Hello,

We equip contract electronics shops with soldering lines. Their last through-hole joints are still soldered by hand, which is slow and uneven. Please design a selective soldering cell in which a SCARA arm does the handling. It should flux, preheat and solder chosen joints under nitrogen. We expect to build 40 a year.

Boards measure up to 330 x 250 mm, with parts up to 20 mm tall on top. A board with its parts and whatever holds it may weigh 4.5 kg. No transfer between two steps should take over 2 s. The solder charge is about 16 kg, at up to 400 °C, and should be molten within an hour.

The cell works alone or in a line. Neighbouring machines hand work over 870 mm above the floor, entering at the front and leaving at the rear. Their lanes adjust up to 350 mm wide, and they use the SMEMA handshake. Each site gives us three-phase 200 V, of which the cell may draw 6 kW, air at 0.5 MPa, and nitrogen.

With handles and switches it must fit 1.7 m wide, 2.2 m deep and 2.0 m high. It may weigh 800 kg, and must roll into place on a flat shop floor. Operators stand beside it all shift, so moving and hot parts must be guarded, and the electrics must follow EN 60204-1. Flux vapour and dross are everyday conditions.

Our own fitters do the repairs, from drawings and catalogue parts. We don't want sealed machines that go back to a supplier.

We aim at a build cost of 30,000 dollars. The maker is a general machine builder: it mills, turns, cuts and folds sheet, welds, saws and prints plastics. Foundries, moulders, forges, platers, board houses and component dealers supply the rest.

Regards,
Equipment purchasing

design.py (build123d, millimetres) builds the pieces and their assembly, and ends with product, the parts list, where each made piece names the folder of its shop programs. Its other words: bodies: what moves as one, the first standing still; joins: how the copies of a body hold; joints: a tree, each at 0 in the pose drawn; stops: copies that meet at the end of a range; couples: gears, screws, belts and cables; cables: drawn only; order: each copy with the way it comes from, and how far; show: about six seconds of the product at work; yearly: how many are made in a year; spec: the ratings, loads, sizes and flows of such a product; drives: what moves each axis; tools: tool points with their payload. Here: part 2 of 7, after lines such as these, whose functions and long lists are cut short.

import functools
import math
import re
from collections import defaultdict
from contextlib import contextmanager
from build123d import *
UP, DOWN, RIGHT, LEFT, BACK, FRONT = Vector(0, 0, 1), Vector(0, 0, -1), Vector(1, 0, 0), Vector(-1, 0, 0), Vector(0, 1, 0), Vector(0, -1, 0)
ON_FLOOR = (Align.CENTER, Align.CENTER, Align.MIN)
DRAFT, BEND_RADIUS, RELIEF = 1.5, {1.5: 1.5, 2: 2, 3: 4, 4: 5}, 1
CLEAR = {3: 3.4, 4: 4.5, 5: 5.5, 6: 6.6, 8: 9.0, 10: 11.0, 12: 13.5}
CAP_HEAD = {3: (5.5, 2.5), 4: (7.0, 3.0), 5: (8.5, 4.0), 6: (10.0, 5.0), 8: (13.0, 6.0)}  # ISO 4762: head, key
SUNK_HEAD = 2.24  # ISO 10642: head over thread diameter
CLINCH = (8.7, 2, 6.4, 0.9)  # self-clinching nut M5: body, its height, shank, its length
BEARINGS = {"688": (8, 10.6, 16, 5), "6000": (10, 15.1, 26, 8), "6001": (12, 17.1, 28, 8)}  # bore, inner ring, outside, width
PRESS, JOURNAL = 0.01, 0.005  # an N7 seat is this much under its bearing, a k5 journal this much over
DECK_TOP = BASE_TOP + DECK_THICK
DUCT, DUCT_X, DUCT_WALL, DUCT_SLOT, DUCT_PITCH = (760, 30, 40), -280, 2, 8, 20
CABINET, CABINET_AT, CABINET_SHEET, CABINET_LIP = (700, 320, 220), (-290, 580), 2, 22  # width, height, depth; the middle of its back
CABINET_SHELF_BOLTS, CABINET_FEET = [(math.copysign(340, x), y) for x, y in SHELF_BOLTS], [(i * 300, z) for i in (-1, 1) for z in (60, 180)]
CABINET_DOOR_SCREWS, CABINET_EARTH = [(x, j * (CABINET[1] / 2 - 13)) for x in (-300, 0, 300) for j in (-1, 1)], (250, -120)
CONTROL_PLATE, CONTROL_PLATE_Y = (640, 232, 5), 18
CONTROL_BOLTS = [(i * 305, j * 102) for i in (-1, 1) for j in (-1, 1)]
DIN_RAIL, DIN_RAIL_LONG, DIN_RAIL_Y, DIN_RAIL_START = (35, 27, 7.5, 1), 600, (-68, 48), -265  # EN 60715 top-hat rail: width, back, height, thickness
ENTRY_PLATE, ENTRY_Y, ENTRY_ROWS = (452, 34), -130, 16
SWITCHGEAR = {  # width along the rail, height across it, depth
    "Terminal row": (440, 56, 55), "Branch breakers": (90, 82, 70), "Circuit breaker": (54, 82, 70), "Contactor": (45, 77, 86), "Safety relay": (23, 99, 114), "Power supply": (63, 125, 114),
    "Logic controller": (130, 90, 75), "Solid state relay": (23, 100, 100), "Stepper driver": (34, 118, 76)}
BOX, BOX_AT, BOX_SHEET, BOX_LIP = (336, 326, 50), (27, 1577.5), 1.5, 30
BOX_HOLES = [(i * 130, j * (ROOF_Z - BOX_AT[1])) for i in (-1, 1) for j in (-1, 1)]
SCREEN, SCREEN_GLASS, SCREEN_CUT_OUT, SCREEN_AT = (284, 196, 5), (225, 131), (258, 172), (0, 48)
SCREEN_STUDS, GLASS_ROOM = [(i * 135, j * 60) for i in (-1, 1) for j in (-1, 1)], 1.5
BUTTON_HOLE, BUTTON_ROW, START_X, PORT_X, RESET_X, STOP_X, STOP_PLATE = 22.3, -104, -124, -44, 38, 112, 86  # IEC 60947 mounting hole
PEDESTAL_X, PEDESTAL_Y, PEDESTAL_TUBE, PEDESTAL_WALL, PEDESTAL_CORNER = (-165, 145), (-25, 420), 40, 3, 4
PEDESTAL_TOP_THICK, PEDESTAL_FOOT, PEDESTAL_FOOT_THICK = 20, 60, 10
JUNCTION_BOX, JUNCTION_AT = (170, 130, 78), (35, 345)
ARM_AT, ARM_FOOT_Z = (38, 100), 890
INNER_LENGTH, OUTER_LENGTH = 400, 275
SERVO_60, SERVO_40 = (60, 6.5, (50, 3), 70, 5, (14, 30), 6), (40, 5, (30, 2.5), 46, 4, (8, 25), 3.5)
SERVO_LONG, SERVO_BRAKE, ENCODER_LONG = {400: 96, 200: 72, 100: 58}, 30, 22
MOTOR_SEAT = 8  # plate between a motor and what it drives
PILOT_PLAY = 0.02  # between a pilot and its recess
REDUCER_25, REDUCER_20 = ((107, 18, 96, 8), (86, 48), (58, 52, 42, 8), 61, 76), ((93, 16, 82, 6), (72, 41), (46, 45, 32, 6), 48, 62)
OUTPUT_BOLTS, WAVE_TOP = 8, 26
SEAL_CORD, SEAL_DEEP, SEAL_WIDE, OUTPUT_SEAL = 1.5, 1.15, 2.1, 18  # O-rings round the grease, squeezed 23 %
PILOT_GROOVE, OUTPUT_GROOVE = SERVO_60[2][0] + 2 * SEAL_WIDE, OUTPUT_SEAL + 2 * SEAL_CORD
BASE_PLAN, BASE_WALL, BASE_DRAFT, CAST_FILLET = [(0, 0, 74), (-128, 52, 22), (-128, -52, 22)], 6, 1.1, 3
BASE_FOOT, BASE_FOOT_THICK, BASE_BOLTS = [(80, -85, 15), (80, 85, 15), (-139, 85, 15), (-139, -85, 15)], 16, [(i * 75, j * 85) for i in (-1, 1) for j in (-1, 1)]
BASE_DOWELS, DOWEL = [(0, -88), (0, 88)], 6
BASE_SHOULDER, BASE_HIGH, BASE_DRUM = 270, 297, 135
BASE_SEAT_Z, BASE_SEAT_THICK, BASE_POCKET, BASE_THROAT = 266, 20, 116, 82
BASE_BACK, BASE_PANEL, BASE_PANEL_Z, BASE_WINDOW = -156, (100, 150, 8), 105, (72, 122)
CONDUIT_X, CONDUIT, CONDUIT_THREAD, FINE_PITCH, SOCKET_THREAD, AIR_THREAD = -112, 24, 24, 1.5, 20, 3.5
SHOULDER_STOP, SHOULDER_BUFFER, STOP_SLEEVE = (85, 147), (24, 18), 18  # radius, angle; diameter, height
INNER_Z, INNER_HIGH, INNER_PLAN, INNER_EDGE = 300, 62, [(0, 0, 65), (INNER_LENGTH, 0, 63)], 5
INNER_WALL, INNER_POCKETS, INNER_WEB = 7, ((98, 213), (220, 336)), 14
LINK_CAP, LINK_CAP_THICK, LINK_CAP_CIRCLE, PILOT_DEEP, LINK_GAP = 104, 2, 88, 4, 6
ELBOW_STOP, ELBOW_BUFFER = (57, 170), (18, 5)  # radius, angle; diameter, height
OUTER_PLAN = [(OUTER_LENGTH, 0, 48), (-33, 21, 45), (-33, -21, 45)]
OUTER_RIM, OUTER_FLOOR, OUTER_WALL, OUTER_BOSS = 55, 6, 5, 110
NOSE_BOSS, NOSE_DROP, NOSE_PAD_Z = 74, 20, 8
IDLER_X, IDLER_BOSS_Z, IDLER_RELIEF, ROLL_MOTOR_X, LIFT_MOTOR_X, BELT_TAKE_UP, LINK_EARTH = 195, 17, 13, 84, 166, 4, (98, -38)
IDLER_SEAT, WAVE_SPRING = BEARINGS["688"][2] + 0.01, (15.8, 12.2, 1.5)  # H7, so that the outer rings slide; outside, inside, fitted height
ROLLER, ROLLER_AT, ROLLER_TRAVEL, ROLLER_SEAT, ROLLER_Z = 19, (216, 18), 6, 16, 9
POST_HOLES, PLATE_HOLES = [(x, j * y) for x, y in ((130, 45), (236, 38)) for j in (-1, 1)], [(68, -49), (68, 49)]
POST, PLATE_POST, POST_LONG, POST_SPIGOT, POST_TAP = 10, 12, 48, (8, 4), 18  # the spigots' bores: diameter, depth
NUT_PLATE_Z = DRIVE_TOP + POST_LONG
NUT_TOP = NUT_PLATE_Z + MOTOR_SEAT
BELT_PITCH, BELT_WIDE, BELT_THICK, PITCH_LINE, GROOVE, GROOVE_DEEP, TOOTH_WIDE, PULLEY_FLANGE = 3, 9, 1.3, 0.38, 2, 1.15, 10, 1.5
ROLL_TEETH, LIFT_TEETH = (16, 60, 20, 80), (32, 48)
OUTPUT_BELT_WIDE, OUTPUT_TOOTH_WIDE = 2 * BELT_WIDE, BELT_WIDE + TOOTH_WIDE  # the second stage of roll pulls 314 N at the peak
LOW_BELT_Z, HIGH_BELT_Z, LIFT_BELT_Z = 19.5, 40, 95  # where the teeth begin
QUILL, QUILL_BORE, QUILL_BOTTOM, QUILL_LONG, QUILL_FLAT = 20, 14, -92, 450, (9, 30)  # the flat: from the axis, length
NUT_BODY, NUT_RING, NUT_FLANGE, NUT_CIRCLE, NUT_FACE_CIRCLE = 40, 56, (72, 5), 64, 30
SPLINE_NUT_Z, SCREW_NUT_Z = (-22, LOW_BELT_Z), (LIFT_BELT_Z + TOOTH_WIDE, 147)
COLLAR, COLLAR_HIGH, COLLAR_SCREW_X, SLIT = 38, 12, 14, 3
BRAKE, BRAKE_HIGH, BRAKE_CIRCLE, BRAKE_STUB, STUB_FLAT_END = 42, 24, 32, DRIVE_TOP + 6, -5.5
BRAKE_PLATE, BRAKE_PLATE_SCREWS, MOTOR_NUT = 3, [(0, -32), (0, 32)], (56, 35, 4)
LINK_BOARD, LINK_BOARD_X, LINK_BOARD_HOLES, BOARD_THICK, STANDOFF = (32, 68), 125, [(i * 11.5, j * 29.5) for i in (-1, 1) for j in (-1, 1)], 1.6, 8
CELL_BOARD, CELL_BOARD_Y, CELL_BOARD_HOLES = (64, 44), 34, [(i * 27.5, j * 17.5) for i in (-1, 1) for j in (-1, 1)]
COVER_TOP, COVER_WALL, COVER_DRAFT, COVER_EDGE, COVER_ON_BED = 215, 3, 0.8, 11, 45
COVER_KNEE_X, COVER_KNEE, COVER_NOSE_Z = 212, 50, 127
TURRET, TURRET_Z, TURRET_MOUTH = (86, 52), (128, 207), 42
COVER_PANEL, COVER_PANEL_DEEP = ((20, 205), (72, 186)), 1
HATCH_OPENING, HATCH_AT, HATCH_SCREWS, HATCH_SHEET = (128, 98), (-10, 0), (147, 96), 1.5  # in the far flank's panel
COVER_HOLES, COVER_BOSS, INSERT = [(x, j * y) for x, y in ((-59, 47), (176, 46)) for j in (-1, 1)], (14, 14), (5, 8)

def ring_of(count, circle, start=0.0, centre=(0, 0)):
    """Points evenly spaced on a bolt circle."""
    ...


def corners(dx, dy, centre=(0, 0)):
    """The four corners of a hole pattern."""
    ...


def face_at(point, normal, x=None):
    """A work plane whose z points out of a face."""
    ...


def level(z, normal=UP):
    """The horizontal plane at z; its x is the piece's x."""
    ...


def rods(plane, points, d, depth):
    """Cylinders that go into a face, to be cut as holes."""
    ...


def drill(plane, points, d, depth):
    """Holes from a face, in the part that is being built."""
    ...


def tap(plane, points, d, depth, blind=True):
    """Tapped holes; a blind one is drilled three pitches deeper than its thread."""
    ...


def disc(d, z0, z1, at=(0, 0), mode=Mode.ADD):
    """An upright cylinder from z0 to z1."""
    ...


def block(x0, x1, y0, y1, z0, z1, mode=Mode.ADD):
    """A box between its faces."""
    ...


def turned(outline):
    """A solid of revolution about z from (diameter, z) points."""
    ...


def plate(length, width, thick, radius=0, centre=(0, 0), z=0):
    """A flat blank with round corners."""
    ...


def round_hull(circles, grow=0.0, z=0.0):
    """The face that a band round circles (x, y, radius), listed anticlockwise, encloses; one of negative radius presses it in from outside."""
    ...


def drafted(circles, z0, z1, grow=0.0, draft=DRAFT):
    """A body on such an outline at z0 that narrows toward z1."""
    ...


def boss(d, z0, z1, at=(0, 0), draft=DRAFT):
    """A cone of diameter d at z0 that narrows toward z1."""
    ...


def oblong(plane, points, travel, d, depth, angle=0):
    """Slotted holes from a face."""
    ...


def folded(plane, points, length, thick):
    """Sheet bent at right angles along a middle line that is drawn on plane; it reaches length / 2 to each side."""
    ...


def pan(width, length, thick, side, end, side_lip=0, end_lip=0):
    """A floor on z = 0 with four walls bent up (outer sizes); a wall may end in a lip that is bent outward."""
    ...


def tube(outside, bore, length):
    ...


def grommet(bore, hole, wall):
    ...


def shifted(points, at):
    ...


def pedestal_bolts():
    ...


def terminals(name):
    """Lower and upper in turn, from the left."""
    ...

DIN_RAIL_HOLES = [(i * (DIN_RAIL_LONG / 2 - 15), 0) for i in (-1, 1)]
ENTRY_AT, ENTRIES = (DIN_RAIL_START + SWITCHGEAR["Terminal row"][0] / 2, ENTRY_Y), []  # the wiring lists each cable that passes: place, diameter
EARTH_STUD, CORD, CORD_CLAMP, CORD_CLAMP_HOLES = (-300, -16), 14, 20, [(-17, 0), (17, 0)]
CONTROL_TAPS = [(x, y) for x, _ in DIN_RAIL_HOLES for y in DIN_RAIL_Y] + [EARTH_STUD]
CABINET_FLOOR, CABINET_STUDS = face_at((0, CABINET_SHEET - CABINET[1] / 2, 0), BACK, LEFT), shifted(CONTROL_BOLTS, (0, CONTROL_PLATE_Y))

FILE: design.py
def make_cabinet():
    """Floor, back and roof from one sheet, with a lip above and below for the door; z = 0 is its back, y points up."""
    (wide, high, deep), thick = CABINET, CABINET_SHEET
    half = [((high - thick) / 2, thick / 2), ((high - thick) / 2, deep - thick / 2), (high / 2 - CABINET_LIP, deep - thick / 2)]
    with BuildPart() as body:
        add(folded(Plane.YZ, [(-u, v) for u, v in half[::-1]] + half, wide - 2 * thick, thick))
        add(plate(*ENTRY_PLATE, thick, 5, ENTRY_AT), mode=Mode.SUBTRACT)
        drill(level(thick), CABINET_STUDS, CLEAR[6], thick)
        drill(level(thick), [CABINET_EARTH], CLEAR[5], thick)
        drill(level(deep), CABINET_DOOR_SCREWS, CLINCH[2], thick)
        drill(CABINET_FLOOR, CABINET_FEET, 7.5, thick)
    return body.part


def make_cabinet_end():
    return plate(*CABINET[1:], CABINET_SHEET, BEND_RADIUS[CABINET_SHEET] + CABINET_SHEET)


def make_cabinet_door():
    """It comes off only with a tool, as EN 60204-1 asks."""
    with BuildPart() as door:
        add(plate(CABINET[0], CABINET[1] - 2 * CABINET_SHEET, CABINET_SHEET, 4))
        drill(level(CABINET_SHEET), CABINET_DOOR_SCREWS, 6.5, CABINET_SHEET)
        drill(level(CABINET_SHEET), [CABINET_EARTH], CLEAR[5], CABINET_SHEET)
    return door.part


def make_entry_plate():
    """Each cable pierces a membrane of its own, which grips it."""
    (long, wide), lip = ENTRY_PLATE, 2
    with BuildPart() as part:
        add(plate(long, wide, CABINET_SHEET, 5, ENTRY_AT))
        for z in (-lip, CABINET_SHEET):
            add(plate(long + 2.5, wide + 2.5, lip, 6, ENTRY_AT, z))
        for at, d in ENTRIES:
            drill(level(CABINET_SHEET + lip), [at], d, CABINET_SHEET + 2 * lip)
    return part.part


def make_control_plate():
    top = level(CONTROL_PLATE[2])
    with BuildPart() as part:
        add(plate(*CONTROL_PLATE, 6))
        drill(top, CONTROL_BOLTS, CLEAR[6], CONTROL_PLATE[2])
        tap(top, CONTROL_TAPS, 5, CONTROL_PLATE[2], blind=False)
    return part.part


LUG_THICK, LUG_END = 1.2, (16, 0, 2.5)


def make_earth_lug():
    """Its barrel points along +x."""
    with BuildPart() as lug:
        disc(10, 0, LUG_THICK)
        block(0, 9, -2, 2, 0, LUG_THICK)
        add(plate(8, 5, 5, 1, (LUG_END[0] - 4, 0)))
        drill(level(LUG_THICK), [(0, 0)], 5.3, LUG_THICK)
    return lug.part


def make_cord_clamp():
    with BuildPart() as clamp:
        add(plate(48, 18, CORD_CLAMP, 3))
        drill(face_at((0, 9, CORD_CLAMP / 2), BACK), [(0, 0)], CORD, 18)
        drill(level(CORD_CLAMP), CORD_CLAMP_HOLES, CLEAR[5], CORD_CLAMP)
    return clamp.part


def make_mounting_rail():
    wide, back, high, thick = DIN_RAIL
    half = [(back / 2, 0), (back / 2, high - thick), (wide / 2, high - thick), (wide / 2, high), (back / 2 - thick, high), (back / 2 - thick, thick)]
    with BuildPart() as rail:
        with BuildSketch(Plane.YZ):
            Polygon(*half, *[(-u, v) for u, v in half[::-1]], align=None)
        extrude(amount=DIN_RAIL_LONG / 2, both=True)
        drill(level(thick), DIN_RAIL_HOLES, CLEAR[5], thick)
    return rail.part


def rail_device(name):
    """A housing whose foot clips over the rail's two edges; terminals on both shoulders."""
    (long, across, deep), (wide, _, high, thick) = SWITCHGEAR[name], DIN_RAIL
    with BuildPart() as device:
        block(-long / 2, long / 2, -across / 2, across / 2, high - 3, high + 0.7 * deep)
        block(-long / 2, long / 2, -across / 4, across / 4, high, high + deep)
        block(-long, long, -wide / 2, wide / 2, high - thick, high, Mode.SUBTRACT)
        block(-long, long, 0.6 - wide / 2, wide / 2 - 0.6, 0, high, Mode.SUBTRACT)
        drill(level(high + 0.7 * deep), terminals(name), 8, 5)
    return device.part


def make_terminal_row():
    return rail_device("Terminal row")


def make_circuit_breaker():
    return rail_device("Circuit breaker")


def make_branch_breakers():
    return rail_device("Branch breakers")


def make_contactor():
    return rail_device("Contactor")


def make_safety_relay():
    return rail_device("Safety relay")


def make_power_supply():
    return rail_device("Power supply")


def make_logic_controller():
    return rail_device("Logic controller")


def make_solid_state_relay():
    return rail_device("Solid state relay")


def make_stepper_driver():
    return rail_device("Stepper driver")


def make_pressure_regulator():
    """With filter bowl and gauge; z = 0 is the back of its bracket."""
    with BuildPart() as unit:
        block(-14, 14, -20, 75, 0, 4)
        block(-20, 20, -20, 20, 4, 50)
        with Locations((0, 0, 28)):
            with Locations((0, 32, 0)):
                Cylinder(15, 26, rotation=(90, 0, 0))
            with Locations((0, -50, 0)):
                Cylinder(17, 62, rotation=(90, 0, 0))
        disc(42, 50, 68)
        drill(level(4), [(0, 64)], CLEAR[6], 4)
    return unit.part


DUMP_VALVE_EAR, DUMP_PORTS = (0, 32), [(18, -9, 22), (18, 9, 22)]  # in, out


def make_dump_valve():
    """With its coil and silencer; z = 0 is the back of its bracket."""
    with BuildPart() as valve:
        block(-12, 12, -18, 42, 0, 4)
        block(-18, 18, -18, 18, 4, 40)
        add(plate(22, 30, 34, 3, z=40))
        add(rods(face_at((-18, 0, 22), RIGHT), [(0, 0)], 12, 9))
        drill(level(4), [DUMP_VALVE_EAR], CLEAR[6], 4)
    return valve.part


DUCT_HOLES, DUCT_BARB = [(i * (DUCT[0] / 2 - 60), 0) for i in (-1, 1)], 0.6


def make_wiring_duct():
    long, wide, high = DUCT
    half = [(wide / 2, 0), (wide / 2, high - 5), (wide / 2 - DUCT_BARB, high - 5), (wide / 2 - DUCT_BARB, high - 3), (wide / 2, high - 3), (wide / 2, high),
            (wide / 2 - DUCT_WALL, high), (wide / 2 - DUCT_WALL, DUCT_WALL)]
    with BuildPart() as duct:
        with BuildSketch(Plane.YZ):
            Polygon(*half, *[(-u, v) for u, v in half[::-1]], align=None)
        extrude(amount=long / 2, both=True)
        with Locations((0, 0, 8)), GridLocations(DUCT_PITCH, 1, long // DUCT_PITCH - 1, 1):
            Box(DUCT_SLOT, wide, high, align=ON_FLOOR, mode=Mode.SUBTRACT)
        drill(level(DUCT_WALL), DUCT_HOLES, CLEAR[6], DUCT_WALL)
    return duct.part


def make_duct_lid():
    long, wide, high = DUCT
    half = [(wide / 2, high), (wide / 2, high - 3), (wide / 2 - DUCT_BARB, high - 3), (wide / 2, high - 5), (wide / 2 + 1.2, high - 5), (wide / 2 + 1.2, high + 1.2)]
    with BuildPart() as lid:
        with BuildSketch(Plane.YZ):
            Polygon(*half, *[(-u, v) for u, v in half[::-1]], align=None)
        extrude(amount=long / 2, both=True)
    return lid.part


# ---------------------------------------------------------------- Operator box

BUTTONS = [(x, BUTTON_ROW) for x in (START_X, PORT_X, RESET_X, STOP_X)]
BOX_EARTH, BACK_EARTH = face_at((90, BOX_SHEET - BOX[1] / 2, BOX[2] / 2), BACK, LEFT), (-90, -128)  # a stud in the box's floor and one in its back


def make_operator_box():
    """Its face is z = 0; it opens toward +z."""
    wide, high, deep = BOX
    with BuildPart() as box:
        add(pan(wide, high, BOX_SHEET, deep, deep, end_lip=BOX_LIP))
        add(plate(*SCREEN_CUT_OUT, BOX_SHEET, 2, SCREEN_AT), mode=Mode.SUBTRACT)
        drill(level(BOX_SHEET), shifted(SCREEN_STUDS, SCREEN_AT), CLEAR[4], BOX_SHEET)
        drill(level(BOX_SHEET), [(-x, y) for x, y in BUTTONS], BUTTON_HOLE, BOX_SHEET)
        drill(level(deep), BOX_HOLES, 7.5, BOX_SHEET)
        drill(BOX_EARTH, [(0, 0)], CLEAR[5], BOX_SHEET)
    return box.part


BOX_PORTS, BOX_PORT_HOLE, SWITCH_BLOCK = [(30, -139), BUTTONS[-1]], 32, (46, 50, 30)  # the mains run straight into the switch


def make_box_back():
    with BuildPart() as back:
        add(plate(BOX[0], BOX[1] + 2 * BOX_LIP, BOX_SHEET, 3))
        drill(level(BOX_SHEET), BOX_HOLES, 7.5, BOX_SHEET)
        drill(level(BOX_SHEET), BOX_PORTS, BOX_PORT_HOLE, BOX_SHEET)
        drill(level(BOX_SHEET), [BACK_EARTH], CLEAR[5], BOX_SHEET)
    return back.part


def make_cable_entry():
    return grommet(BOX_PORT_HOLE - 3, BOX_PORT_HOLE, BOX_SHEET)


def make_touch_screen():
    with BuildPart() as screen:
        add(plate(*SCREEN, 5))
        add(plate(*SCREEN_GLASS, 1, z=SCREEN[2] - 1), mode=Mode.SUBTRACT)
        add(plate(SCREEN_CUT_OUT[0] - 3, SCREEN_CUT_OUT[1] - 3, 34, 3, z=-34))
        add(rods(level(0), SCREEN_STUDS, 4, 10))
    return screen.part


def make_screen_glass():
    return plate(SCREEN_GLASS[0] - 2 * GLASS_ROOM, SCREEN_GLASS[1] - 2 * GLASS_ROOM, 0.8, z=SCREEN[2] - 1)


def panel_barrel():
    disc(22, -34, 0)


def make_start_button():
    with BuildPart() as button:
        panel_barrel()
        add(plate(44, 38, 7, 3))
        add(plate(30, 26, 10, 2))
    return button.part


def make_data_port():
    with BuildPart() as port:
        panel_barrel()
        add(plate(34, 24, 6, 9))
        block(-6.5, 6.5, -3, 3, -4, 6, Mode.SUBTRACT)
    return port.part


def make_reset_button():
    with BuildPart() as button:
        panel_barrel()
        add(turned([(0, 0), (38, 0), (36, 9), (28, 9), (28, 14), (0, 14)]))
    return button.part


def make_stop_switch():
    with BuildPart() as switch:
        panel_barrel()
        add(plate(STOP_PLATE, STOP_PLATE, 8, 6))
        disc(10, -10, 8, mode=Mode.SUBTRACT)
    return switch.part


def make_stop_switch_block():
    """The contacts clip onto the barrel behind the ring nut."""
    with BuildPart() as contacts:
        add(plate(*SWITCH_BLOCK, 3, z=-12 - SWITCH_BLOCK[2]))
        disc(22, -34, 0, mode=Mode.SUBTRACT)
    return contacts.part


def make_stop_switch_knob():
    with BuildPart() as knob:
        disc(10, -10, 8)
        add(turned([(0, 8), (54, 8), (52, 20), (0, 20)]))
        add(plate(15, 58, 20, 6, z=16))
    return knob.part


def make_ring_nut():
    return tube(29, 22, 5)


# ---------------------------------------------------------------- Pedestal

def pedestal_lines():
    """Where the legs stand: two x, two y."""
    return [(low + PEDESTAL_TUBE / 2 + 5, high - PEDESTAL_TUBE / 2 - 5) for low, high in (PEDESTAL_X, PEDESTAL_Y)]


def square_tube(length):
    with BuildPart() as part:
        with BuildSketch():
            RectangleRounded(PEDESTAL_TUBE, PEDESTAL_TUBE, PEDESTAL_CORNER)
            RectangleRounded(PEDESTAL_TUBE - 2 * PEDESTAL_WALL, PEDESTAL_TUBE - 2 * PEDESTAL_WALL, PEDESTAL_CORNER - PEDESTAL_WALL, mode=Mode.SUBTRACT)
        extrude(amount=length)
    return part.part


def pedestal_lengths():
    (x0, x1), (y0, y1) = pedestal_lines()
    return ARM_FOOT_Z - PEDESTAL_TOP_THICK - DECK_TOP - PEDESTAL_FOOT_THICK, x1 - x0 - PEDESTAL_TUBE, y1 - y0 - PEDESTAL_TUBE


def make_pedestal_leg():
    return square_tube(pedestal_lengths()[0])


def make_pedestal_cross_tube():
    return square_tube(pedestal_lengths()[1])


def make_pedestal_side_tube():
    return square_tube(pedestal_lengths()[2])


def make_pedestal_foot():
    top = level(PEDESTAL_FOOT_THICK)
    with BuildPart() as foot:
        add(plate(PEDESTAL_FOOT, PEDESTAL_Y[1] - PEDESTAL_Y[0] + 10, PEDESTAL_FOOT_THICK, 5, (0, sum(PEDESTAL_Y) / 2)))
        drill(top, [(0, y) for _, y in pedestal_bolts()[:2]], CLEAR[8], PEDESTAL_FOOT_THICK)
        drill(top, [(0, y) for y in pedestal_lines()[1]], 12, PEDESTAL_FOOT_THICK)  # vents of the legs
    return foot.part


JUNCTION_EARS = [(i * (JUNCTION_BOX[0] / 2 + 9), 0) for i in (-1, 1)]


def make_pedestal_top():
    top = level(PEDESTAL_TOP_THICK)
    with BuildPart() as part:
        add(plate(PEDESTAL_X[1] - PEDESTAL_X[0], PEDESTAL_Y[1] - PEDESTAL_Y[0], PEDESTAL_TOP_THICK, 5, (sum(PEDESTAL_X) / 2, sum(PEDESTAL_Y) / 2)))
        tap(top, shifted(BASE_BOLTS, ARM_AT), 8, PEDESTAL_TOP_THICK, blind=False)
        tap(top, shifted(JUNCTION_EARS, JUNCTION_AT), 5, PEDESTAL_TOP_THICK, blind=False)
        drill(top, shifted(BASE_DOWELS, ARM_AT), DOWEL, PEDESTAL_TOP_THICK)
    return part.part


def make_valve_terminal():
    """Air for jaws, stopper and flux tank; nitrogen for hood and cleaner; one valve is spare."""
    long, wide, high = JUNCTION_BOX
    with BuildPart() as unit:
        add(plate(long + 36, 30, 4, 4))
        add(plate(long, wide, 0.45 * high, 4))
        add(plate(long, wide / 2, high, 4, (0, wide / 4)))
        with Locations((0, -wide / 4, 0)), GridLocations(long / 6.5, 1, 6, 1):
            Box(18, wide / 2 - 8, 0.72 * high, align=ON_FLOOR)
        drill(level(4), JUNCTION_EARS, CLEAR[5], 4)
    return unit.part


# ---------------------------------------------------------------- Arm: bought drive parts

def servo_bolts(frame):
    return ring_of(4 if frame is SERVO_60 else 2, frame[3], 45)


def servo_case(frame, watts, brake=0):
    """Flange face on z = 0, shaft toward +z, encoder and plugs at the tail."""
    size, flange, (pilot, pilot_high), circle, screw, (shaft, _), _ = frame
    long = SERVO_LONG[watts] + brake
    with BuildPart() as case:
        add(plate(size, size, flange, size / 12, z=-flange))
        with BuildSketch(level(-flange)) as stator:
            Rectangle(size, size)
            chamfer(stator.vertices(), size - (circle - CAP_HEAD[screw][0] - 1) / math.sqrt(2))
        extrude(amount=flange - long)
        disc(size - 4, -long - ENCODER_LONG, -long)
        block(-8, 8, size / 2 - 6, size / 2 + 8, -long - 14, 8 - long)
        disc(pilot, 0, pilot_high)
        disc(shaft + 0.1, -long - 6, pilot_high, mode=Mode.SUBTRACT)
        disc(size / 2 + 0.8, 9.95 - long, -11.95, mode=Mode.SUBTRACT)
        drill(level(0), servo_bolts(frame), CLEAR[screw], flange)
    return case.part


def servo_rotor(frame, watts, brake=0):
    size, _, (_, pilot_high), _, _, (shaft, out), flat = frame
    long = SERVO_LONG[watts] + brake
    with BuildPart() as rotor:
        disc(shaft, -long - 5, out)
        disc(size / 2, 10 - long, -12)
        block(flat, shaft, -shaft, shaft, pilot_high + 1, out, Mode.SUBTRACT)
        if frame is SERVO_60:
            tap(level(out), [(0, 0)], 5, 10)
    return rotor.part


def make_shoulder_motor():
    return servo_case(SERVO_60, 400)


def make_shoulder_rotor():
    return servo_rotor(SERVO_60, 400)


def make_elbow_motor():
    return servo_case(SERVO_60, 200)


def make_elbow_rotor():
    return servo_rotor(SERVO_60, 200)


def make_wrist_motor():
    return servo_case(SERVO_40, 100)


def make_wrist_rotor():
    return servo_rotor(SERVO_40, 100)


def make_roll_motor():
    """Its brake keeps the quill from spiralling down through the held screw nut."""
    return servo_case(SERVO_40, 100, SERVO_BRAKE)


def make_roll_rotor():
    return servo_rotor(SERVO_40, 100, SERVO_BRAKE)


def reducer_bolts(unit):
    return ring_of(unit[0][3], unit[0][2], 22.5 if unit is REDUCER_25 else 0)


def output_bolts(unit, centre=(0, 0)):
    return ring_of(OUTPUT_BOLTS, unit[2][2], centre=centre)


def circular_spline(unit):
    """With the outer ring of the crossed roller bearing."""
    (flange, thick, _, _), (housing, end), (output, _, _, _), bore, seal = unit
    with BuildPart() as ring:
        add(turned([(bore + 2.4, 0), (flange, 0), (flange, thick), (housing, thick), (housing, end), (output + 0.1, end), (output + 0.1, end - 4), (output + 8.1, end - 8),
                    (output + 0.1, end - 12), (bore + 5, end - 12), (bore + 5, thick - 2), (bore + 2.4, thick - 2)]))
        add(turned([(seal - 0.6, 0), (seal + 3.6, 0), (seal + 3.6, SEAL_DEEP), (seal - 0.6, SEAL_DEEP)]), mode=Mode.SUBTRACT)
        drill(level(thick), reducer_bolts(unit), CLEAR[5], thick)
    return ring.part


def flexspline(unit):
    """With the bearing's inner ring and the output flange."""
    _, (_, end), (output, face, _, screw), bore, _ = unit
    with BuildPart() as cup:
        add(turned([(bore + 0.2, 2), (bore + 2.2, 2), (bore + 2.2, end - 12.5), (output, end - 12.5), (output, end - 12), (output + 8, end - 8), (output, end - 4), (output, face),
                    (14, face), (14, end - 14), (bore + 0.2, end - 14)]))
        drill(level(face), output_bolts(unit), screw, 12)
    return cup.part


def wave_generator(unit):
    shaft, out = SERVO_60[5]
    with BuildPart() as cam:
        add(turned([(0, 2), (unit[3], 2), (unit[3], 13), (24, 13), (24, WAVE_TOP), (0, WAVE_TOP)]))
        with BuildSketch():
            Circle(shaft / 2)
            with Locations((SERVO_60[6] + shaft / 2, 0)):
                Rectangle(shaft, shaft, mode=Mode.SUBTRACT)
        extrude(amount=out - MOTOR_SEAT, mode=Mode.SUBTRACT)
        drill(level(WAVE_TOP), [(0, 0)], CLEAR[5], WAVE_TOP)
    return cam.part


def make_shoulder_circular_spline():
    return circular_spline(REDUCER_25)


def make_shoulder_flexspline():
    return flexspline(REDUCER_25)


def make_shoulder_wave_generator():
    return wave_generator(REDUCER_25)


def make_elbow_circular_spline():
    return circular_spline(REDUCER_20)


def make_elbow_flexspline():
    return flexspline(REDUCER_20)


def make_elbow_wave_generator():
    return wave_generator(REDUCER_20)


def o_ring(bore):
    with BuildPart() as ring:
        Torus((bore + SEAL_CORD) / 2, SEAL_CORD / 2)
    return ring.part


def make_shoulder_seal():
    return o_ring(REDUCER_25[4])


def make_elbow_seal():
    return o_ring(REDUCER_20[4])


def make_pilot_seal():
    return o_ring(SERVO_60[2][0])


def make_output_seal():
    return o_ring(OUTPUT_SEAL)


SPLINE_TRACKS = ring_of(4, QUILL + 1.4, 45)


def make_quill():
    """Hollow ball screw spline shaft: four straight tracks and a flat for the tool; the screw's track is left off"""
    with BuildPart() as shaft:
        add(turned([(QUILL_BORE, 0), (QUILL - 1, 0), (QUILL, 0.5), (QUILL, QUILL_LONG - 0.5), (QUILL - 1, QUILL_LONG), (QUILL_BORE, QUILL_LONG)]))
        drill(level(QUILL_LONG), SPLINE_TRACKS, 3.6, QUILL_LONG)
        block(-QUILL, -QUILL_FLAT[0], -QUILL, QUILL, 0, QUILL_FLAT[1], Mode.SUBTRACT)
    return shaft.part


def nut_race(z, grow):
    return [(NUT_BODY + grow, z - 3), (NUT_BODY + 6 + grow, z), (NUT_BODY + grow, z + 3)]


def nut_ring(z0, z1, flange_z):
    """The flanged outer ring of a nut's support bearing."""
    with BuildPart() as ring:
        add(turned([(NUT_BODY + 0.1, z0), (NUT_RING, z0), (NUT_RING, flange_z), (NUT_FLANGE[0], flange_z), (NUT_FLANGE[0], flange_z + NUT_FLANGE[1]), (NUT_RING, flange_z + NUT_FLANGE[1]),
                    (NUT_RING, z1), (NUT_BODY + 0.1, z1), *nut_race((z0 + z1) / 2, 0.1)[::-1]]))
        drill(level(z1), ring_of(6, NUT_CIRCLE), CLEAR[4], z1 - z0)
    return ring.part


SPLINE_RING_Z, SCREW_RING_Z = (-16, NOSE_PAD_Z + NUT_FLANGE[1] + 2), (NUT_PLATE_Z - 2, NUT_TOP + 16)
NUT_FACE_HOLES = ring_of(4, NUT_FACE_CIRCLE)


def make_spline_nut_ring():
    return nut_ring(*SPLINE_RING_Z, NOSE_PAD_Z)


def make_screw_nut_ring():
    return nut_ring(*SCREW_RING_Z, NUT_TOP)


def nut_body(ends, ring):
    return turned([(QUILL + 0.06, ends[0]), (NUT_BODY, ends[0]), *nut_race(sum(ring) / 2, 0), (NUT_BODY, ends[1]), (QUILL + 0.06, ends[1])])


def make_spline_nut():
    with BuildPart() as nut:
        add(nut_body(SPLINE_NUT_Z, SPLINE_RING_Z))
        add(rods(level(SPLINE_NUT_Z[1]), SPLINE_TRACKS, 3.54, SPLINE_NUT_Z[1] - SPLINE_NUT_Z[0]))
        drill(level(SPLINE_NUT_Z[1]), NUT_FACE_HOLES, 4, 9)
    return nut.part


def make_screw_nut():
    with BuildPart() as nut:
        add(nut_body(SCREW_NUT_Z, SCREW_RING_Z))
        drill(level(SCREW_NUT_Z[0], DOWN), NUT_FACE_HOLES, 4, 9)
    return nut.part


def clamp_faces(x, z, seat):
    """Where a clamp screw's head bears, and where its thread begins behind the slit."""
    return face_at((x, -seat, z), FRONT), face_at((x, SLIT / 2, z), FRONT)


COLLAR_SEAT, COLLAR_THREAD = clamp_faces(COLLAR_SCREW_X, COLLAR_HIGH / 2, 6)


def make_stop_collar():
    with BuildPart() as collar:
        add(tube(COLLAR, QUILL, COLLAR_HIGH))
        block(0, COLLAR, -SLIT / 2, SLIT / 2, 0, COLLAR_HIGH, Mode.SUBTRACT)
        drill(COLLAR_SEAT.offset(COLLAR), [(0, 0)], 7.5, COLLAR)
        drill(COLLAR_SEAT, [(0, 0)], CLEAR[4], 6)
        drill(COLLAR_THREAD, [(0, 0)], 4, COLLAR)
    return collar.part


BRAKE_HOLES, BRAKE_DISC_Z = ring_of(2, BRAKE_CIRCLE, 90), (16, 19)


def make_brake():
    """Spring-applied; coil below, armature and friction disc above."""
    with BuildPart() as brake:
        add(tube(BRAKE, 14, BRAKE_HIGH))
        disc(BRAKE - 7, *BRAKE_DISC_Z, mode=Mode.SUBTRACT)
        drill(level(0, DOWN), BRAKE_HOLES, 4, 9)
    return brake.part


def make_brake_disc():
    shaft, flat = SERVO_40[5][0], SERVO_40[6]
    with BuildPart() as rotor:
        disc(BRAKE - 8, BRAKE_DISC_Z[0] + 0.05, BRAKE_DISC_Z[1] - 0.05)
        disc(13, 10, BRAKE_HIGH - 1)
        with BuildSketch():
            Circle(shaft / 2)
            with Locations((flat + shaft / 2, 0)):
                Rectangle(shaft, shaft, mode=Mode.SUBTRACT)
        extrude(amount=BRAKE_HIGH, mode=Mode.SUBTRACT)
    return rotor.part


# ---------------------------------------------------------------- Arm: belts and pulleys, 3 mm pitch

def tip_circle(teeth):
    return round(teeth * BELT_PITCH / math.pi - 2 * PITCH_LINE, 2)


def cut_teeth(teeth, z, wide=TOOTH_WIDE):
    """Belt grooves round a rim, in the part that is being built."""
    with BuildPart() as grooves:
        with BuildSketch(level(z)), PolarLocations(tip_circle(teeth) / 2 - GROOVE_DEEP + GROOVE / 2 + 0.25, teeth):
            SlotCenterToCenter(0.5, GROOVE)
        extrude(amount=wide)
    add(grooves.part, mode=Mode.SUBTRACT)


def band(r0, r1, apart, thick, wide, rollers=()):
    """A closed belt round two wheels on the x axis; rollers (x, y, radius) press on the back of its +y run."""
    wheels = [(0, 0, r0), (apart, 0, r1), *[(x, y, -r - thick) for x, y, r in rollers]]
    with BuildPart() as belt:
        with BuildSketch():
            add(round_hull(wheels, thick))
            add(round_hull(wheels), mode=Mode.SUBTRACT)
        extrude(amount=wide)
    return belt.part


def toothed_belt(teeth, apart, wide=BELT_WIDE, rollers=()):
    return band(tip_circle(teeth[0]) / 2, tip_circle(teeth[1]) / 2, apart, BELT_THICK, wide, rollers)


def make_roll_motor_belt():
    return toothed_belt(ROLL_TEETH[:2], IDLER_X - ROLL_MOTOR_X)


def make_roll_output_belt():
    return toothed_belt(ROLL_TEETH[2:], OUTER_LENGTH - IDLER_X, OUTPUT_BELT_WIDE, [(ROLLER_AT[0] - IDLER_X, ROLLER_AT[1], ROLLER / 2)])


ROLLER_ENDS, ROLLER_THREAD = (LOW_BELT_Z - 0.5, LOW_BELT_Z + OUTPUT_TOOTH_WIDE + 0.5), 14


def roller_race(grow):
    middle = sum(ROLLER_ENDS) / 2
    return [(10 + grow, middle - 2), (14 + grow, middle), (10 + grow, middle + 2)]


def make_roller_stud():
    low, top = ROLLER_ENDS
    with BuildPart() as stud:
        add(turned([(0, ROLLER_Z), (ROLLER_SEAT - 1, ROLLER_Z), (ROLLER_SEAT - 1, low - 0.5), (10, low - 0.5), *roller_race(0), (10, top), (0, top)]))
        drill(level(ROLLER_Z, DOWN), [(0, 0)], 6, ROLLER_THREAD)
    return stud.part


def make_tension_roller():
    low, top = ROLLER_ENDS
    return turned([(10.1, low), (ROLLER, low), (ROLLER, top), (10.1, top), *roller_race(0.1)[::-1]])


def make_wave_spring():
    return tube(*WAVE_SPRING)


def make_lift_belt():
    return toothed_belt(LIFT_TEETH, OUTER_LENGTH - LIFT_MOTOR_X)


PINION_HUB, PINION_SCREW_Z = (18, 20), 13.5  # diameter, top


def set_screw_face(hub, z):
    return face_at((hub / 2, 0, z), RIGHT)


def make_roll_pinion():
    """A stock pulley with two flanges; z = 0 is where its teeth begin."""
    tips, (hub, top), shaft = tip_circle(ROLL_TEETH[0]), PINION_HUB, SERVO_40[5][0]
    with BuildPart() as pulley:
        add(turned([(shaft, -1), (hub, -1), (hub, 0), (tips, 0), (tips, TOOTH_WIDE), (hub, TOOTH_WIDE), (hub, top), (shaft, top)]))
        cut_teeth(ROLL_TEETH[0], 0)
        drill(set_screw_face(hub, PINION_SCREW_Z), [(0, 0)], 3, hub / 2)
    return pulley.part


def lift_pinion_outline():
    tips, (hub, top), shaft = tip_circle(LIFT_TEETH[0]), PINION_HUB, SERVO_40[5][0]
    end = BRAKE_STUB - LIFT_BELT_Z
    return [(0, end), (shaft - 1.04, end), (shaft - 0.04, end + 0.5), (shaft - 0.04, -PULLEY_FLANGE - 3), (hub, -PULLEY_FLANGE - 3), (hub, -PULLEY_FLANGE), (tips + 4, -PULLEY_FLANGE), (tips + 4, 0),
            (tips, 0), (tips, TOOTH_WIDE), (hub, TOOTH_WIDE), (hub, top), (shaft, top), (shaft, -2), (0, -2)]


def make_lift_pinion():
    """Its stub, with a flat, runs in the brake's disc."""
    with BuildPart() as pulley:
        add(turned(lift_pinion_outline()))
        cut_teeth(LIFT_TEETH[0], 0)
        block(SERVO_40[6] - 0.02, 8, -8, 8, BRAKE_STUB - LIFT_BELT_Z, STUB_FLAT_END, Mode.SUBTRACT)
        tap(set_screw_face(PINION_HUB[0], PINION_SCREW_Z), [(0, 0)], 3, PINION_HUB[0] / 2, blind=False)
    return pulley.part


IDLER_LOW, IDLER_HIGH = IDLER_BOSS_Z - BEARINGS["688"][3], OUTER_RIM  # where its two bearings begin


def idler_outline():
    bore, shoulder, _, wide = BEARINGS["688"]
    journal, small, large, rim = bore + JOURNAL, tip_circle(ROLL_TEETH[2]), tip_circle(ROLL_TEETH[1]), HIGH_BELT_Z + TOOTH_WIDE
    return [(0, IDLER_LOW), (journal - 0.6, IDLER_LOW), (journal, IDLER_LOW + 0.3), (journal, IDLER_BOSS_Z), (shoulder - 0.4, IDLER_BOSS_Z), (shoulder - 0.4, LOW_BELT_Z), (small, LOW_BELT_Z),
            (small, LOW_BELT_Z + OUTPUT_TOOTH_WIDE), (small + 5, LOW_BELT_Z + OUTPUT_TOOTH_WIDE), (small + 5, HIGH_BELT_Z), (large, HIGH_BELT_Z), (large, rim), (large + 4, rim), (large + 4, rim + PULLEY_FLANGE),
            (small, rim + PULLEY_FLANGE), (small, IDLER_HIGH - 1), (shoulder - 0.4, IDLER_HIGH - 1), (shoulder - 0.4, IDLER_HIGH),
            (journal, IDLER_HIGH), (journal, IDLER_HIGH + wide - 0.3), (journal - 0.6, IDLER_HIGH + wide), (0, IDLER_HIGH + wide)]

def make_roll_idler():
    """Wheel of the first stage and pinion of the second, on their own journals; the hub keeps belt dust from the upper bearing."""
    with BuildPart() as idler:
        add(turned(idler_outline()))
        cut_teeth(ROLL_TEETH[2], LOW_BELT_Z, OUTPUT_TOOTH_WIDE)
        cut_teeth(ROLL_TEETH[1], HIGH_BELT_Z)
    return idler.part


def nut_pulley_outline(teeth, wide=TOOTH_WIDE):
    """The recess in its flange centres it on the nut."""
    tips, recess = tip_circle(teeth), NUT_BODY + PILOT_PLAY
    return [(QUILL + 2, 0), (recess, 0), (recess, 0.3 - PULLEY_FLANGE), (recess + 0.6, -PULLEY_FLANGE), (tips + 4, -PULLEY_FLANGE), (tips + 4, 0), (tips, 0), (tips, wide), (QUILL + 2, wide)]


def nut_pulley(teeth, wide=TOOTH_WIDE):
    with BuildPart() as pulley:
        add(turned(nut_pulley_outline(teeth, wide)))
        cut_teeth(teeth, 0, wide)
        drill(level(wide), NUT_FACE_HOLES, CLEAR[4], wide)
    return pulley.part


def make_spline_pulley():
    return nut_pulley(ROLL_TEETH[3], OUTPUT_TOOTH_WIDE)


def make_screw_pulley():
    return nut_pulley(LIFT_TEETH[1])


# ---------------------------------------------------------------- Arm: castings and covers

def polar(radius, angle, centre=(0, 0)):
    return ring_of(1, 2 * radius, angle, centre)[0]


BASE_STOPS = [polar(SHOULDER_STOP[0], j * SHOULDER_STOP[1]) for j in (-1, 1)]
BASE_BACK_FACE = face_at((BASE_BACK, 0, BASE_PANEL_Z), LEFT, FRONT)
BASE_PANEL_HOLES = corners(BASE_PANEL[0] - 14, BASE_PANEL[1] - 14)


def base_pad(x0, x1, stock=0, lean=0):
    """The raised pad under the connector plate, from x0 to x1."""
    with BuildPart() as pad:
        for z, half, x in ((-stock, 57, x0), (BASE_PANEL_Z + BASE_PANEL[1] / 2 + 4, 53, x0 + lean)):
            with BuildSketch(level(z)):
                Polygon((x, -half), (x1, -half), (x1, half), (x, half), align=None)
        loft(ruled=True)
    return pad.part


def base_window():
    with BuildPart() as window:
        with BuildSketch(BASE_BACK_FACE):
            RectangleRounded(*BASE_WINDOW, 9)
        extrude(amount=-20)
    return window.part


@functools.cache
def base_skin(stock=0):
    """The outside as cast, with stock under the foot."""
    with BuildPart() as skin:
        add(drafted(BASE_PLAN, 0, BASE_SHOULDER, draft=BASE_DRAFT))
        fillet(skin.faces().sort_by(Axis.Z)[-1].edges(), 1)
        add(drafted(BASE_FOOT, -stock, BASE_FOOT_THICK))
        foot_top = skin.faces().filter_by(Plane.XY).filter_by_position(Axis.Z, BASE_FOOT_THICK - 1, BASE_FOOT_THICK + 1)
        fillet([edge for face in foot_top for wire in face.inner_wires() for edge in wire.edges()], CAST_FILLET)
        add(boss(BASE_DRUM, BASE_SHOULDER, BASE_HIGH))
        add(base_pad(BASE_BACK, -130, stock))
    return skin.part


@functools.cache
def base_room():
    """The cored inside."""
    with BuildPart() as room:
        add(drafted(BASE_PLAN, -10, BASE_SHOULDER - 8, 0.2 - BASE_WALL, BASE_DRAFT))
        fillet(room.faces().sort_by(Axis.Z)[-1].edges(), CAST_FILLET)
        block(-82, 80, -80, 80, BASE_SEAT_Z - BASE_SEAT_THICK, BASE_HIGH, Mode.SUBTRACT)
    return room.part


def make_arm_base():
    with BuildPart() as base:
        add(base_skin())
        add(base_room(), mode=Mode.SUBTRACT)
        add(base_window(), mode=Mode.SUBTRACT)
        disc(BASE_THROAT, BASE_SEAT_Z - BASE_SEAT_THICK, BASE_HIGH, mode=Mode.SUBTRACT)
        disc(BASE_POCKET, BASE_SEAT_Z, BASE_HIGH, mode=Mode.SUBTRACT)
        tap(BASE_BACK_FACE, BASE_PANEL_HOLES, 4, 8)
        drill(level(BASE_FOOT_THICK), BASE_BOLTS, CLEAR[8], BASE_FOOT_THICK)
        drill(level(BASE_FOOT_THICK), BASE_DOWELS, DOWEL, BASE_FOOT_THICK)
        tap(level(BASE_SEAT_Z), reducer_bolts(REDUCER_25), 5, 12)
        tap(level(BASE_SHOULDER), BASE_STOPS, 8, 14)
        tap(level(BASE_SHOULDER), [(CONDUIT_X, 0)], CONDUIT_THREAD, 9, blind=False)
    return base.part


def motor_flange_outline():
    pilot, recess, outside, rim = SERVO_60[2][0], REDUCER_25[0][0] + PILOT_PLAY, BASE_POCKET - 0.1, MOTOR_SEAT + PILOT_DEEP
    return [(pilot, SEAL_DEEP), (PILOT_GROOVE, SEAL_DEEP), (PILOT_GROOVE, 0), (outside - 1, 0), (outside, 0.5), (outside, rim), (recess + 1, rim), (recess, rim - 0.5), (recess, MOTOR_SEAT), (pilot, MOTOR_SEAT)]


def make_motor_flange():
    """Its bore centres the shoulder's motor, and its rim the reducer."""
    with BuildPart() as flange:
        add(turned(motor_flange_outline()))
        drill(level(MOTOR_SEAT), reducer_bolts(REDUCER_25), CLEAR[5], MOTOR_SEAT)
        tap(level(MOTOR_SEAT), servo_bolts(SERVO_60), 5, MOTOR_SEAT, blind=False)
    return flange.part


BASE_SOCKETS, BASE_AIR = [(-17, -36), (17, -36)], [(-17, -6), (17, -6)]
CELL_BOARD_POSTS = [(x, y + CELL_BOARD_Y) for x, y in CELL_BOARD_HOLES]


def make_connector_plate():
    thick = BASE_PANEL[2]
    with BuildPart() as part:
        add(plate(*BASE_PANEL, 5))
        drill(level(thick), BASE_PANEL_HOLES, CLEAR[4], thick)
        tap(level(thick), BASE_SOCKETS, SOCKET_THREAD, thick, blind=False)
        tap(level(thick), BASE_AIR, 6, thick, blind=False)
        tap(level(thick), CELL_BOARD_POSTS, 3, thick, blind=False)
    return part.part


SHOULDER_FACE = BASE_SEAT_Z + MOTOR_SEAT + REDUCER_25[2][1] - INNER_Z  # the two output faces, above the inner link's underside
ELBOW_FACE = INNER_HIGH + LINK_GAP + REDUCER_20[0][1] - REDUCER_20[2][1]
ELBOW_AT = (INNER_LENGTH, 0)
INNER_STOPS = [polar(ELBOW_STOP[0], j * ELBOW_STOP[1], ELBOW_AT) for j in (-1, 1)]
INNER_BORES = [  # centre, diameter, from the underside (True) or the top, depth
    ((0, 0), REDUCER_25[1][0] + 4, True, SHOULDER_FACE - PILOT_DEEP + 0.5), ((0, 0), REDUCER_25[2][0], True, SHOULDER_FACE), ((0, 0), 64, False, INNER_HIGH - SHOULDER_FACE - INNER_WEB),
    (ELBOW_AT, REDUCER_20[1][0] + 4, False, INNER_HIGH - ELBOW_FACE - PILOT_DEEP + 0.5), (ELBOW_AT, REDUCER_20[2][0], False, INNER_HIGH - ELBOW_FACE), (ELBOW_AT, 64, True, ELBOW_FACE - INNER_WEB),
    ((0, 0), OUTPUT_GROOVE, True, SHOULDER_FACE + SEAL_DEEP), (ELBOW_AT, OUTPUT_GROOVE, False, INNER_HIGH - ELBOW_FACE + SEAL_DEEP)]


@functools.cache
def inner_link_skin():
    with BuildPart() as link:
        add(drafted(INNER_PLAN, 0, INNER_HIGH))
        fillet(link.faces().sort_by(Axis.Z)[-1].edges(), INNER_EDGE)
    return link.part


def pocket_plan(x0, x1):
    half = INNER_PLAN[1][2] - INNER_WALL - 10
    return [(x0 + 10, -half, 10), (x1 - 10, -half, 10), (x1 - 10, half, 10), (x0 + 10, half, 10)]


def inner_pocket(x0, x1):
    with BuildPart() as pocket:
        add(drafted(pocket_plan(x0, x1), 0, INNER_HIGH - INNER_WALL, draft=2))
        fillet(pocket.faces().sort_by(Axis.Z)[-1].edges(), 4)
    return pocket.part


def make_inner_link():
    top, under = level(INNER_HIGH), level(0, DOWN)
    with BuildPart() as link:
        add(inner_link_skin())
        add([inner_pocket(*span) for span in INNER_POCKETS], mode=Mode.SUBTRACT)
        for centre, d, below, depth in INNER_BORES:
            drill(under if below else top, [centre], d, depth)
        drill(top, output_bolts(REDUCER_25), CLEAR[8], INNER_HIGH)
        drill(top, output_bolts(REDUCER_20, ELBOW_AT), CLEAR[6], INNER_HIGH)
        tap(top, ring_of(4, LINK_CAP_CIRCLE, 45), 4, 8)
        tap(under, ring_of(4, LINK_CAP_CIRCLE, 45, ELBOW_AT), 4, 8)
        tap(under, [(SHOULDER_STOP[0], 0)], 8, 14)
        tap(top, INNER_STOPS, 6, 13)
    return link.part


def make_link_cap():
    with BuildPart() as cap:
        disc(LINK_CAP, 0, LINK_CAP_THICK)
        drill(level(LINK_CAP_THICK), ring_of(4, LINK_CAP_CIRCLE, 45), CLEAR[4], LINK_CAP_THICK)
    return cap.part


def make_stop_sleeve():
    return tube(CAP_HEAD[8][0], 8.5, STOP_SLEEVE)


def make_shoulder_buffer():
    return tube(SHOULDER_BUFFER[0], 8.5, SHOULDER_BUFFER[1])


def make_elbow_buffer():
    d, high = ELBOW_BUFFER
    return turned([(CLEAR[6], 0), (d, 0), (d, high), (6 * SUNK_HEAD, high), (CLEAR[6], high - (6 * SUNK_HEAD - CLEAR[6]) / 2)])


ELBOW_SEAT = REDUCER_20[0][1] + MOTOR_SEAT
QUILL_AT, IDLER_AT = (OUTER_LENGTH, 0), (IDLER_X, 0)
ROLLER_SLOT = [(ROLLER_AT[0], ROLLER_AT[1] + j * ROLLER_TRAVEL / 2) for j in (-1, 1)]


def outer_side(x, side, z, grow=0.0):
    """A plane on the outer link's straight flank, at the cover's seam."""
    (x0, _, r0), (x1, y1, r1) = OUTER_PLAN[:2]
    angle = math.atan2(y1, x1 - x0) - math.acos((r0 - r1) / math.hypot(x1 - x0, y1))
    out = Vector(math.cos(angle), side * math.sin(angle))
    return face_at((x, side * (r0 + grow - (x - x0) * math.cos(angle)) / math.sin(angle), z), out, UP.cross(out))


@functools.cache
def outer_link_skin(stock=0):
    with BuildPart() as skin:
        add(drafted(OUTER_PLAN, OUTER_RIM + stock, 0, stock * math.tan(math.radians(DRAFT))))
        fillet(skin.faces().sort_by(Axis.Z)[0].edges(), 3)
        add(boss(NOSE_BOSS, 0, -NOSE_DROP, QUILL_AT))
    return skin.part


@functools.cache
def outer_link_body(stock=0):
    """An open tray with bosses for the elbow, the idler and its roller, the plates and the quill."""
    rim = OUTER_RIM + stock
    with BuildPart() as link:
        add(outer_link_skin(stock))
        with BuildPart(mode=Mode.SUBTRACT) as room:
            add(drafted(OUTER_PLAN, rim, OUTER_FLOOR, stock * math.tan(math.radians(DRAFT)) - OUTER_WALL))
            fillet(room.faces().sort_by(Axis.Z)[0].edges(), 3)
        add(drafted([(0, 0, OUTER_BOSS / 2), (ELBOW_STOP[0], 0, 10)], 2, ELBOW_SEAT + stock))
        add(boss(28, 2, IDLER_BOSS_Z + stock, IDLER_AT))
        add(drafted([(*IDLER_AT, 10), *[(*end, 12) for end in ROLLER_SLOT]], 2, ROLLER_Z + 2))
        add(boss(NUT_FLANGE[0] + 3, 2, NOSE_PAD_Z + stock, QUILL_AT))
        for x, y in POST_HOLES + PLATE_HOLES + COVER_HOLES:
            add(drafted([(x, y, 9), (x, 1.4 * y, 12)], 2, rim, draft=1.1))
        add(outer_link_skin(stock), mode=Mode.INTERSECT)
    return link.part


def make_outer_link():
    flange, thick, _, _ = REDUCER_20[0]
    with BuildPart() as link:
        add(outer_link_body())
        disc(flange, 0, thick, mode=Mode.SUBTRACT)
        disc(SERVO_60[2][0], 0, ELBOW_SEAT, mode=Mode.SUBTRACT)
        drill(level(ELBOW_SEAT), [(0, 0)], PILOT_GROOVE, SEAL_DEEP)
        disc(NUT_RING, -NOSE_DROP, NOSE_PAD_Z, QUILL_AT, Mode.SUBTRACT)
        disc(IDLER_SEAT, IDLER_LOW, IDLER_BOSS_Z, IDLER_AT, Mode.SUBTRACT)
        disc(IDLER_RELIEF, IDLER_LOW - 1, IDLER_BOSS_Z, IDLER_AT, Mode.SUBTRACT)
        tap(level(ELBOW_SEAT), servo_bolts(SERVO_60) + reducer_bolts(REDUCER_20), 5, MOTOR_SEAT, blind=False)
        tap(level(NOSE_PAD_Z), ring_of(6, NUT_CIRCLE, centre=QUILL_AT), 4, 9)
        tap(level(OUTER_RIM), POST_HOLES + PLATE_HOLES, 5, POST_TAP)
        drill(level(OUTER_RIM), POST_HOLES, *POST_SPIGOT)
        oblong(level(ROLLER_Z + 2), [ROLLER_AT], ROLLER_TRAVEL, ROLLER_SEAT, 2, 90)
        oblong(level(ROLLER_Z), [ROLLER_AT], ROLLER_TRAVEL, CLEAR[6], ROLLER_Z, 90)
        tap(level(0, DOWN), [(ELBOW_STOP[0], 0)], 6, 13)
        drill(level(OUTER_RIM), COVER_HOLES, CLEAR[4], OUTER_RIM)
    return link.part


def motor_slots(x):
    """A servo slides here to tension its belt."""
    oblong(level(MOTOR_SEAT), [(x, 0)], BELT_TAKE_UP, SERVO_40[2][0] + 0.2, MOTOR_SEAT)
    oblong(level(MOTOR_SEAT), ring_of(2, SERVO_40[3], -45, (x, 0)), BELT_TAKE_UP, CLEAR[4], MOTOR_SEAT)


MOTOR_NUT_HOLES, BRAKE_PLATE_TAPS = ring_of(2, SERVO_40[3]), shifted(BRAKE_PLATE_SCREWS, (LIFT_MOTOR_X, 0))


def make_motor_nut():
    """A horseshoe under the slots, so that a belt is tensioned from above with one key."""
    outside, inside, thick = MOTOR_NUT
    with BuildPart() as nut:
        add(tube(outside, inside, thick))
        block(-outside, outside, 6, outside, 0, thick, Mode.SUBTRACT)
        tap(level(thick), MOTOR_NUT_HOLES, 4, thick, blind=False)
    return nut.part


def make_brake_plate():
    """Slotted, so that the brake follows the lift motor."""
    front, rear = BRAKE_PLATE_SCREWS
    with BuildPart() as part:
        add(drafted([(*front, 7.5), (4, 0, BRAKE / 2 - 4), (*rear, 7.5), (-4, 0, BRAKE / 2 - 4)], 0, BRAKE_PLATE, draft=0))
        oblong(level(BRAKE_PLATE), BRAKE_PLATE_SCREWS, BELT_TAKE_UP, CLEAR[4], BRAKE_PLATE)
        with Locations([Plane((x, y, 0), z_dir=DOWN) for x, y in BRAKE_HOLES]):
            CounterSinkHole(CLEAR[4] / 2, SUNK_HEAD * 2, counter_sink_angle=90)
    return part.part


UPPER_SEAT_DEEP = BEARINGS["688"][3] + WAVE_SPRING[2]


def make_drive_plate():
    """Carries the roll motor, the idler's upper bearing, the brake and the board; the posts' spigots locate it."""
    with BuildPart() as part:
        add(drafted([(*hole, 7) for hole in (PLATE_HOLES[0], POST_HOLES[2], POST_HOLES[3], PLATE_HOLES[1])], 0, MOTOR_SEAT, draft=0))
        drill(level(MOTOR_SEAT), COVER_HOLES[2:], COVER_BOSS[0] + 6, MOTOR_SEAT)
        motor_slots(ROLL_MOTOR_X)
        tap(level(MOTOR_SEAT), BRAKE_PLATE_TAPS, 4, MOTOR_SEAT, blind=False)
        disc(IDLER_SEAT, 0, UPPER_SEAT_DEEP, IDLER_AT, Mode.SUBTRACT)
        disc(IDLER_RELIEF, 0, MOTOR_SEAT, IDLER_AT, Mode.SUBTRACT)
        drill(level(MOTOR_SEAT), PLATE_HOLES, CLEAR[5], MOTOR_SEAT)
        drill(level(MOTOR_SEAT), POST_HOLES, POST_SPIGOT[0], MOTOR_SEAT)
        tap(level(MOTOR_SEAT), [(x + LINK_BOARD_X, y) for x, y in LINK_BOARD_HOLES], 3, MOTOR_SEAT, blind=False)
        tap(level(MOTOR_SEAT), [LINK_EARTH], 5, MOTOR_SEAT, blind=False)
    return part.part


def make_nut_plate():
    """Carries the lift motor and the screw nut; the cables come down through its notch, a key through two holes to the brake plate."""
    with BuildPart() as part:
        add(drafted([(*POST_HOLES[0], 7), (*POST_HOLES[2], 7), (*QUILL_AT, NUT_FLANGE[0] / 2 + 3), (*POST_HOLES[3], 7), (*POST_HOLES[1], 7)], 0, MOTOR_SEAT, draft=0))
        drill(level(MOTOR_SEAT), COVER_HOLES[2:], COVER_BOSS[0] + 6, MOTOR_SEAT)
        add(plate(40, 66, MOTOR_SEAT, 7, (POST_HOLES[0][0] - 9, 0)), mode=Mode.SUBTRACT)
        motor_slots(LIFT_MOTOR_X)
        drill(level(MOTOR_SEAT), BRAKE_PLATE_TAPS, 8, MOTOR_SEAT)
        disc(NUT_RING, 0, MOTOR_SEAT, QUILL_AT, Mode.SUBTRACT)
        drill(level(MOTOR_SEAT), POST_HOLES, CLEAR[5], MOTOR_SEAT)
        for hole in POST_HOLES:
            disc(POST_SPIGOT[0], 0, POST_SPIGOT[1], hole, Mode.SUBTRACT)
        tap(level(MOTOR_SEAT), ring_of(6, NUT_CIRCLE, centre=QUILL_AT), 4, MOTOR_SEAT, blind=False)
    return part.part


def plate_post_outline():
    spigot, low, top = POST_SPIGOT[0] - PILOT_PLAY, 0.5 - MOTOR_SEAT - POST_SPIGOT[1], POST_LONG + POST_SPIGOT[1] - 0.5
    return [(CLEAR[5], low), (spigot - 0.8, low), (spigot, low + 0.4), (spigot, 0), (PLATE_POST, 0), (PLATE_POST, POST_LONG), (spigot, POST_LONG), (spigot, top - 0.4), (spigot - 0.8, top), (CLEAR[5], top)]


def make_plate_post():
    """Its spigots dowel the outer link, the drive plate and the nut plate to each other."""
    return turned(plate_post_outline())


def cover_body(wall):
    """The hood with its sloping nose, and the turret round the quill, less wall."""
    nose = OUTER_LENGTH + OUTER_PLAN[0][2]
    with BuildPart() as hood:
        add(drafted(OUTER_PLAN, OUTER_RIM, COVER_TOP + 10, -wall, COVER_DRAFT))
        with BuildSketch(Plane.XZ) as side:
            Polygon((-100, 0), (nose + 10, 0), (nose + 10, COVER_NOSE_Z - 8 - 1.3 * wall), (COVER_KNEE_X - wall / 3, COVER_TOP - wall), (-100, COVER_TOP - wall), align=None)
            fillet(side.vertices().sort_by_distance((COVER_KNEE_X, COVER_TOP))[0], COVER_KNEE - wall)
        extrude(amount=100, both=True, mode=Mode.INTERSECT)
        flanks = [face for face in hood.faces() if abs(face.normal_at().Z) < 0.1]
        fillet([edge for face in flanks for edge in face.edges() if edge.bounding_box().min.Z > OUTER_RIM + 1], COVER_EDGE - wall)
        add(Solid.make_cone(TURRET[0] / 2 - wall, TURRET[1] / 2 - wall, TURRET_Z[1] - TURRET_Z[0] - wall, Plane((*QUILL_AT, TURRET_Z[0]))))
    return hood.part


def cover_flank(side):
    """The cover's leaning flank, at the middle of its sunk panel."""
    (x, z), lean = (sum(span) / 2 for span in COVER_PANEL), math.tan(math.radians(COVER_DRAFT))
    flank = outer_side(x, side, z, (OUTER_RIM - z) * lean)
    return Plane(flank.origin, x_dir=flank.x_dir, z_dir=flank.z_dir + UP * lean)


PANEL_SIZE = [high - low for low, high in COVER_PANEL]
HATCH_SEAT, HATCH_HOLES = cover_flank(-1).offset(-COVER_PANEL_DEEP), corners(*HATCH_SCREWS, HATCH_AT)
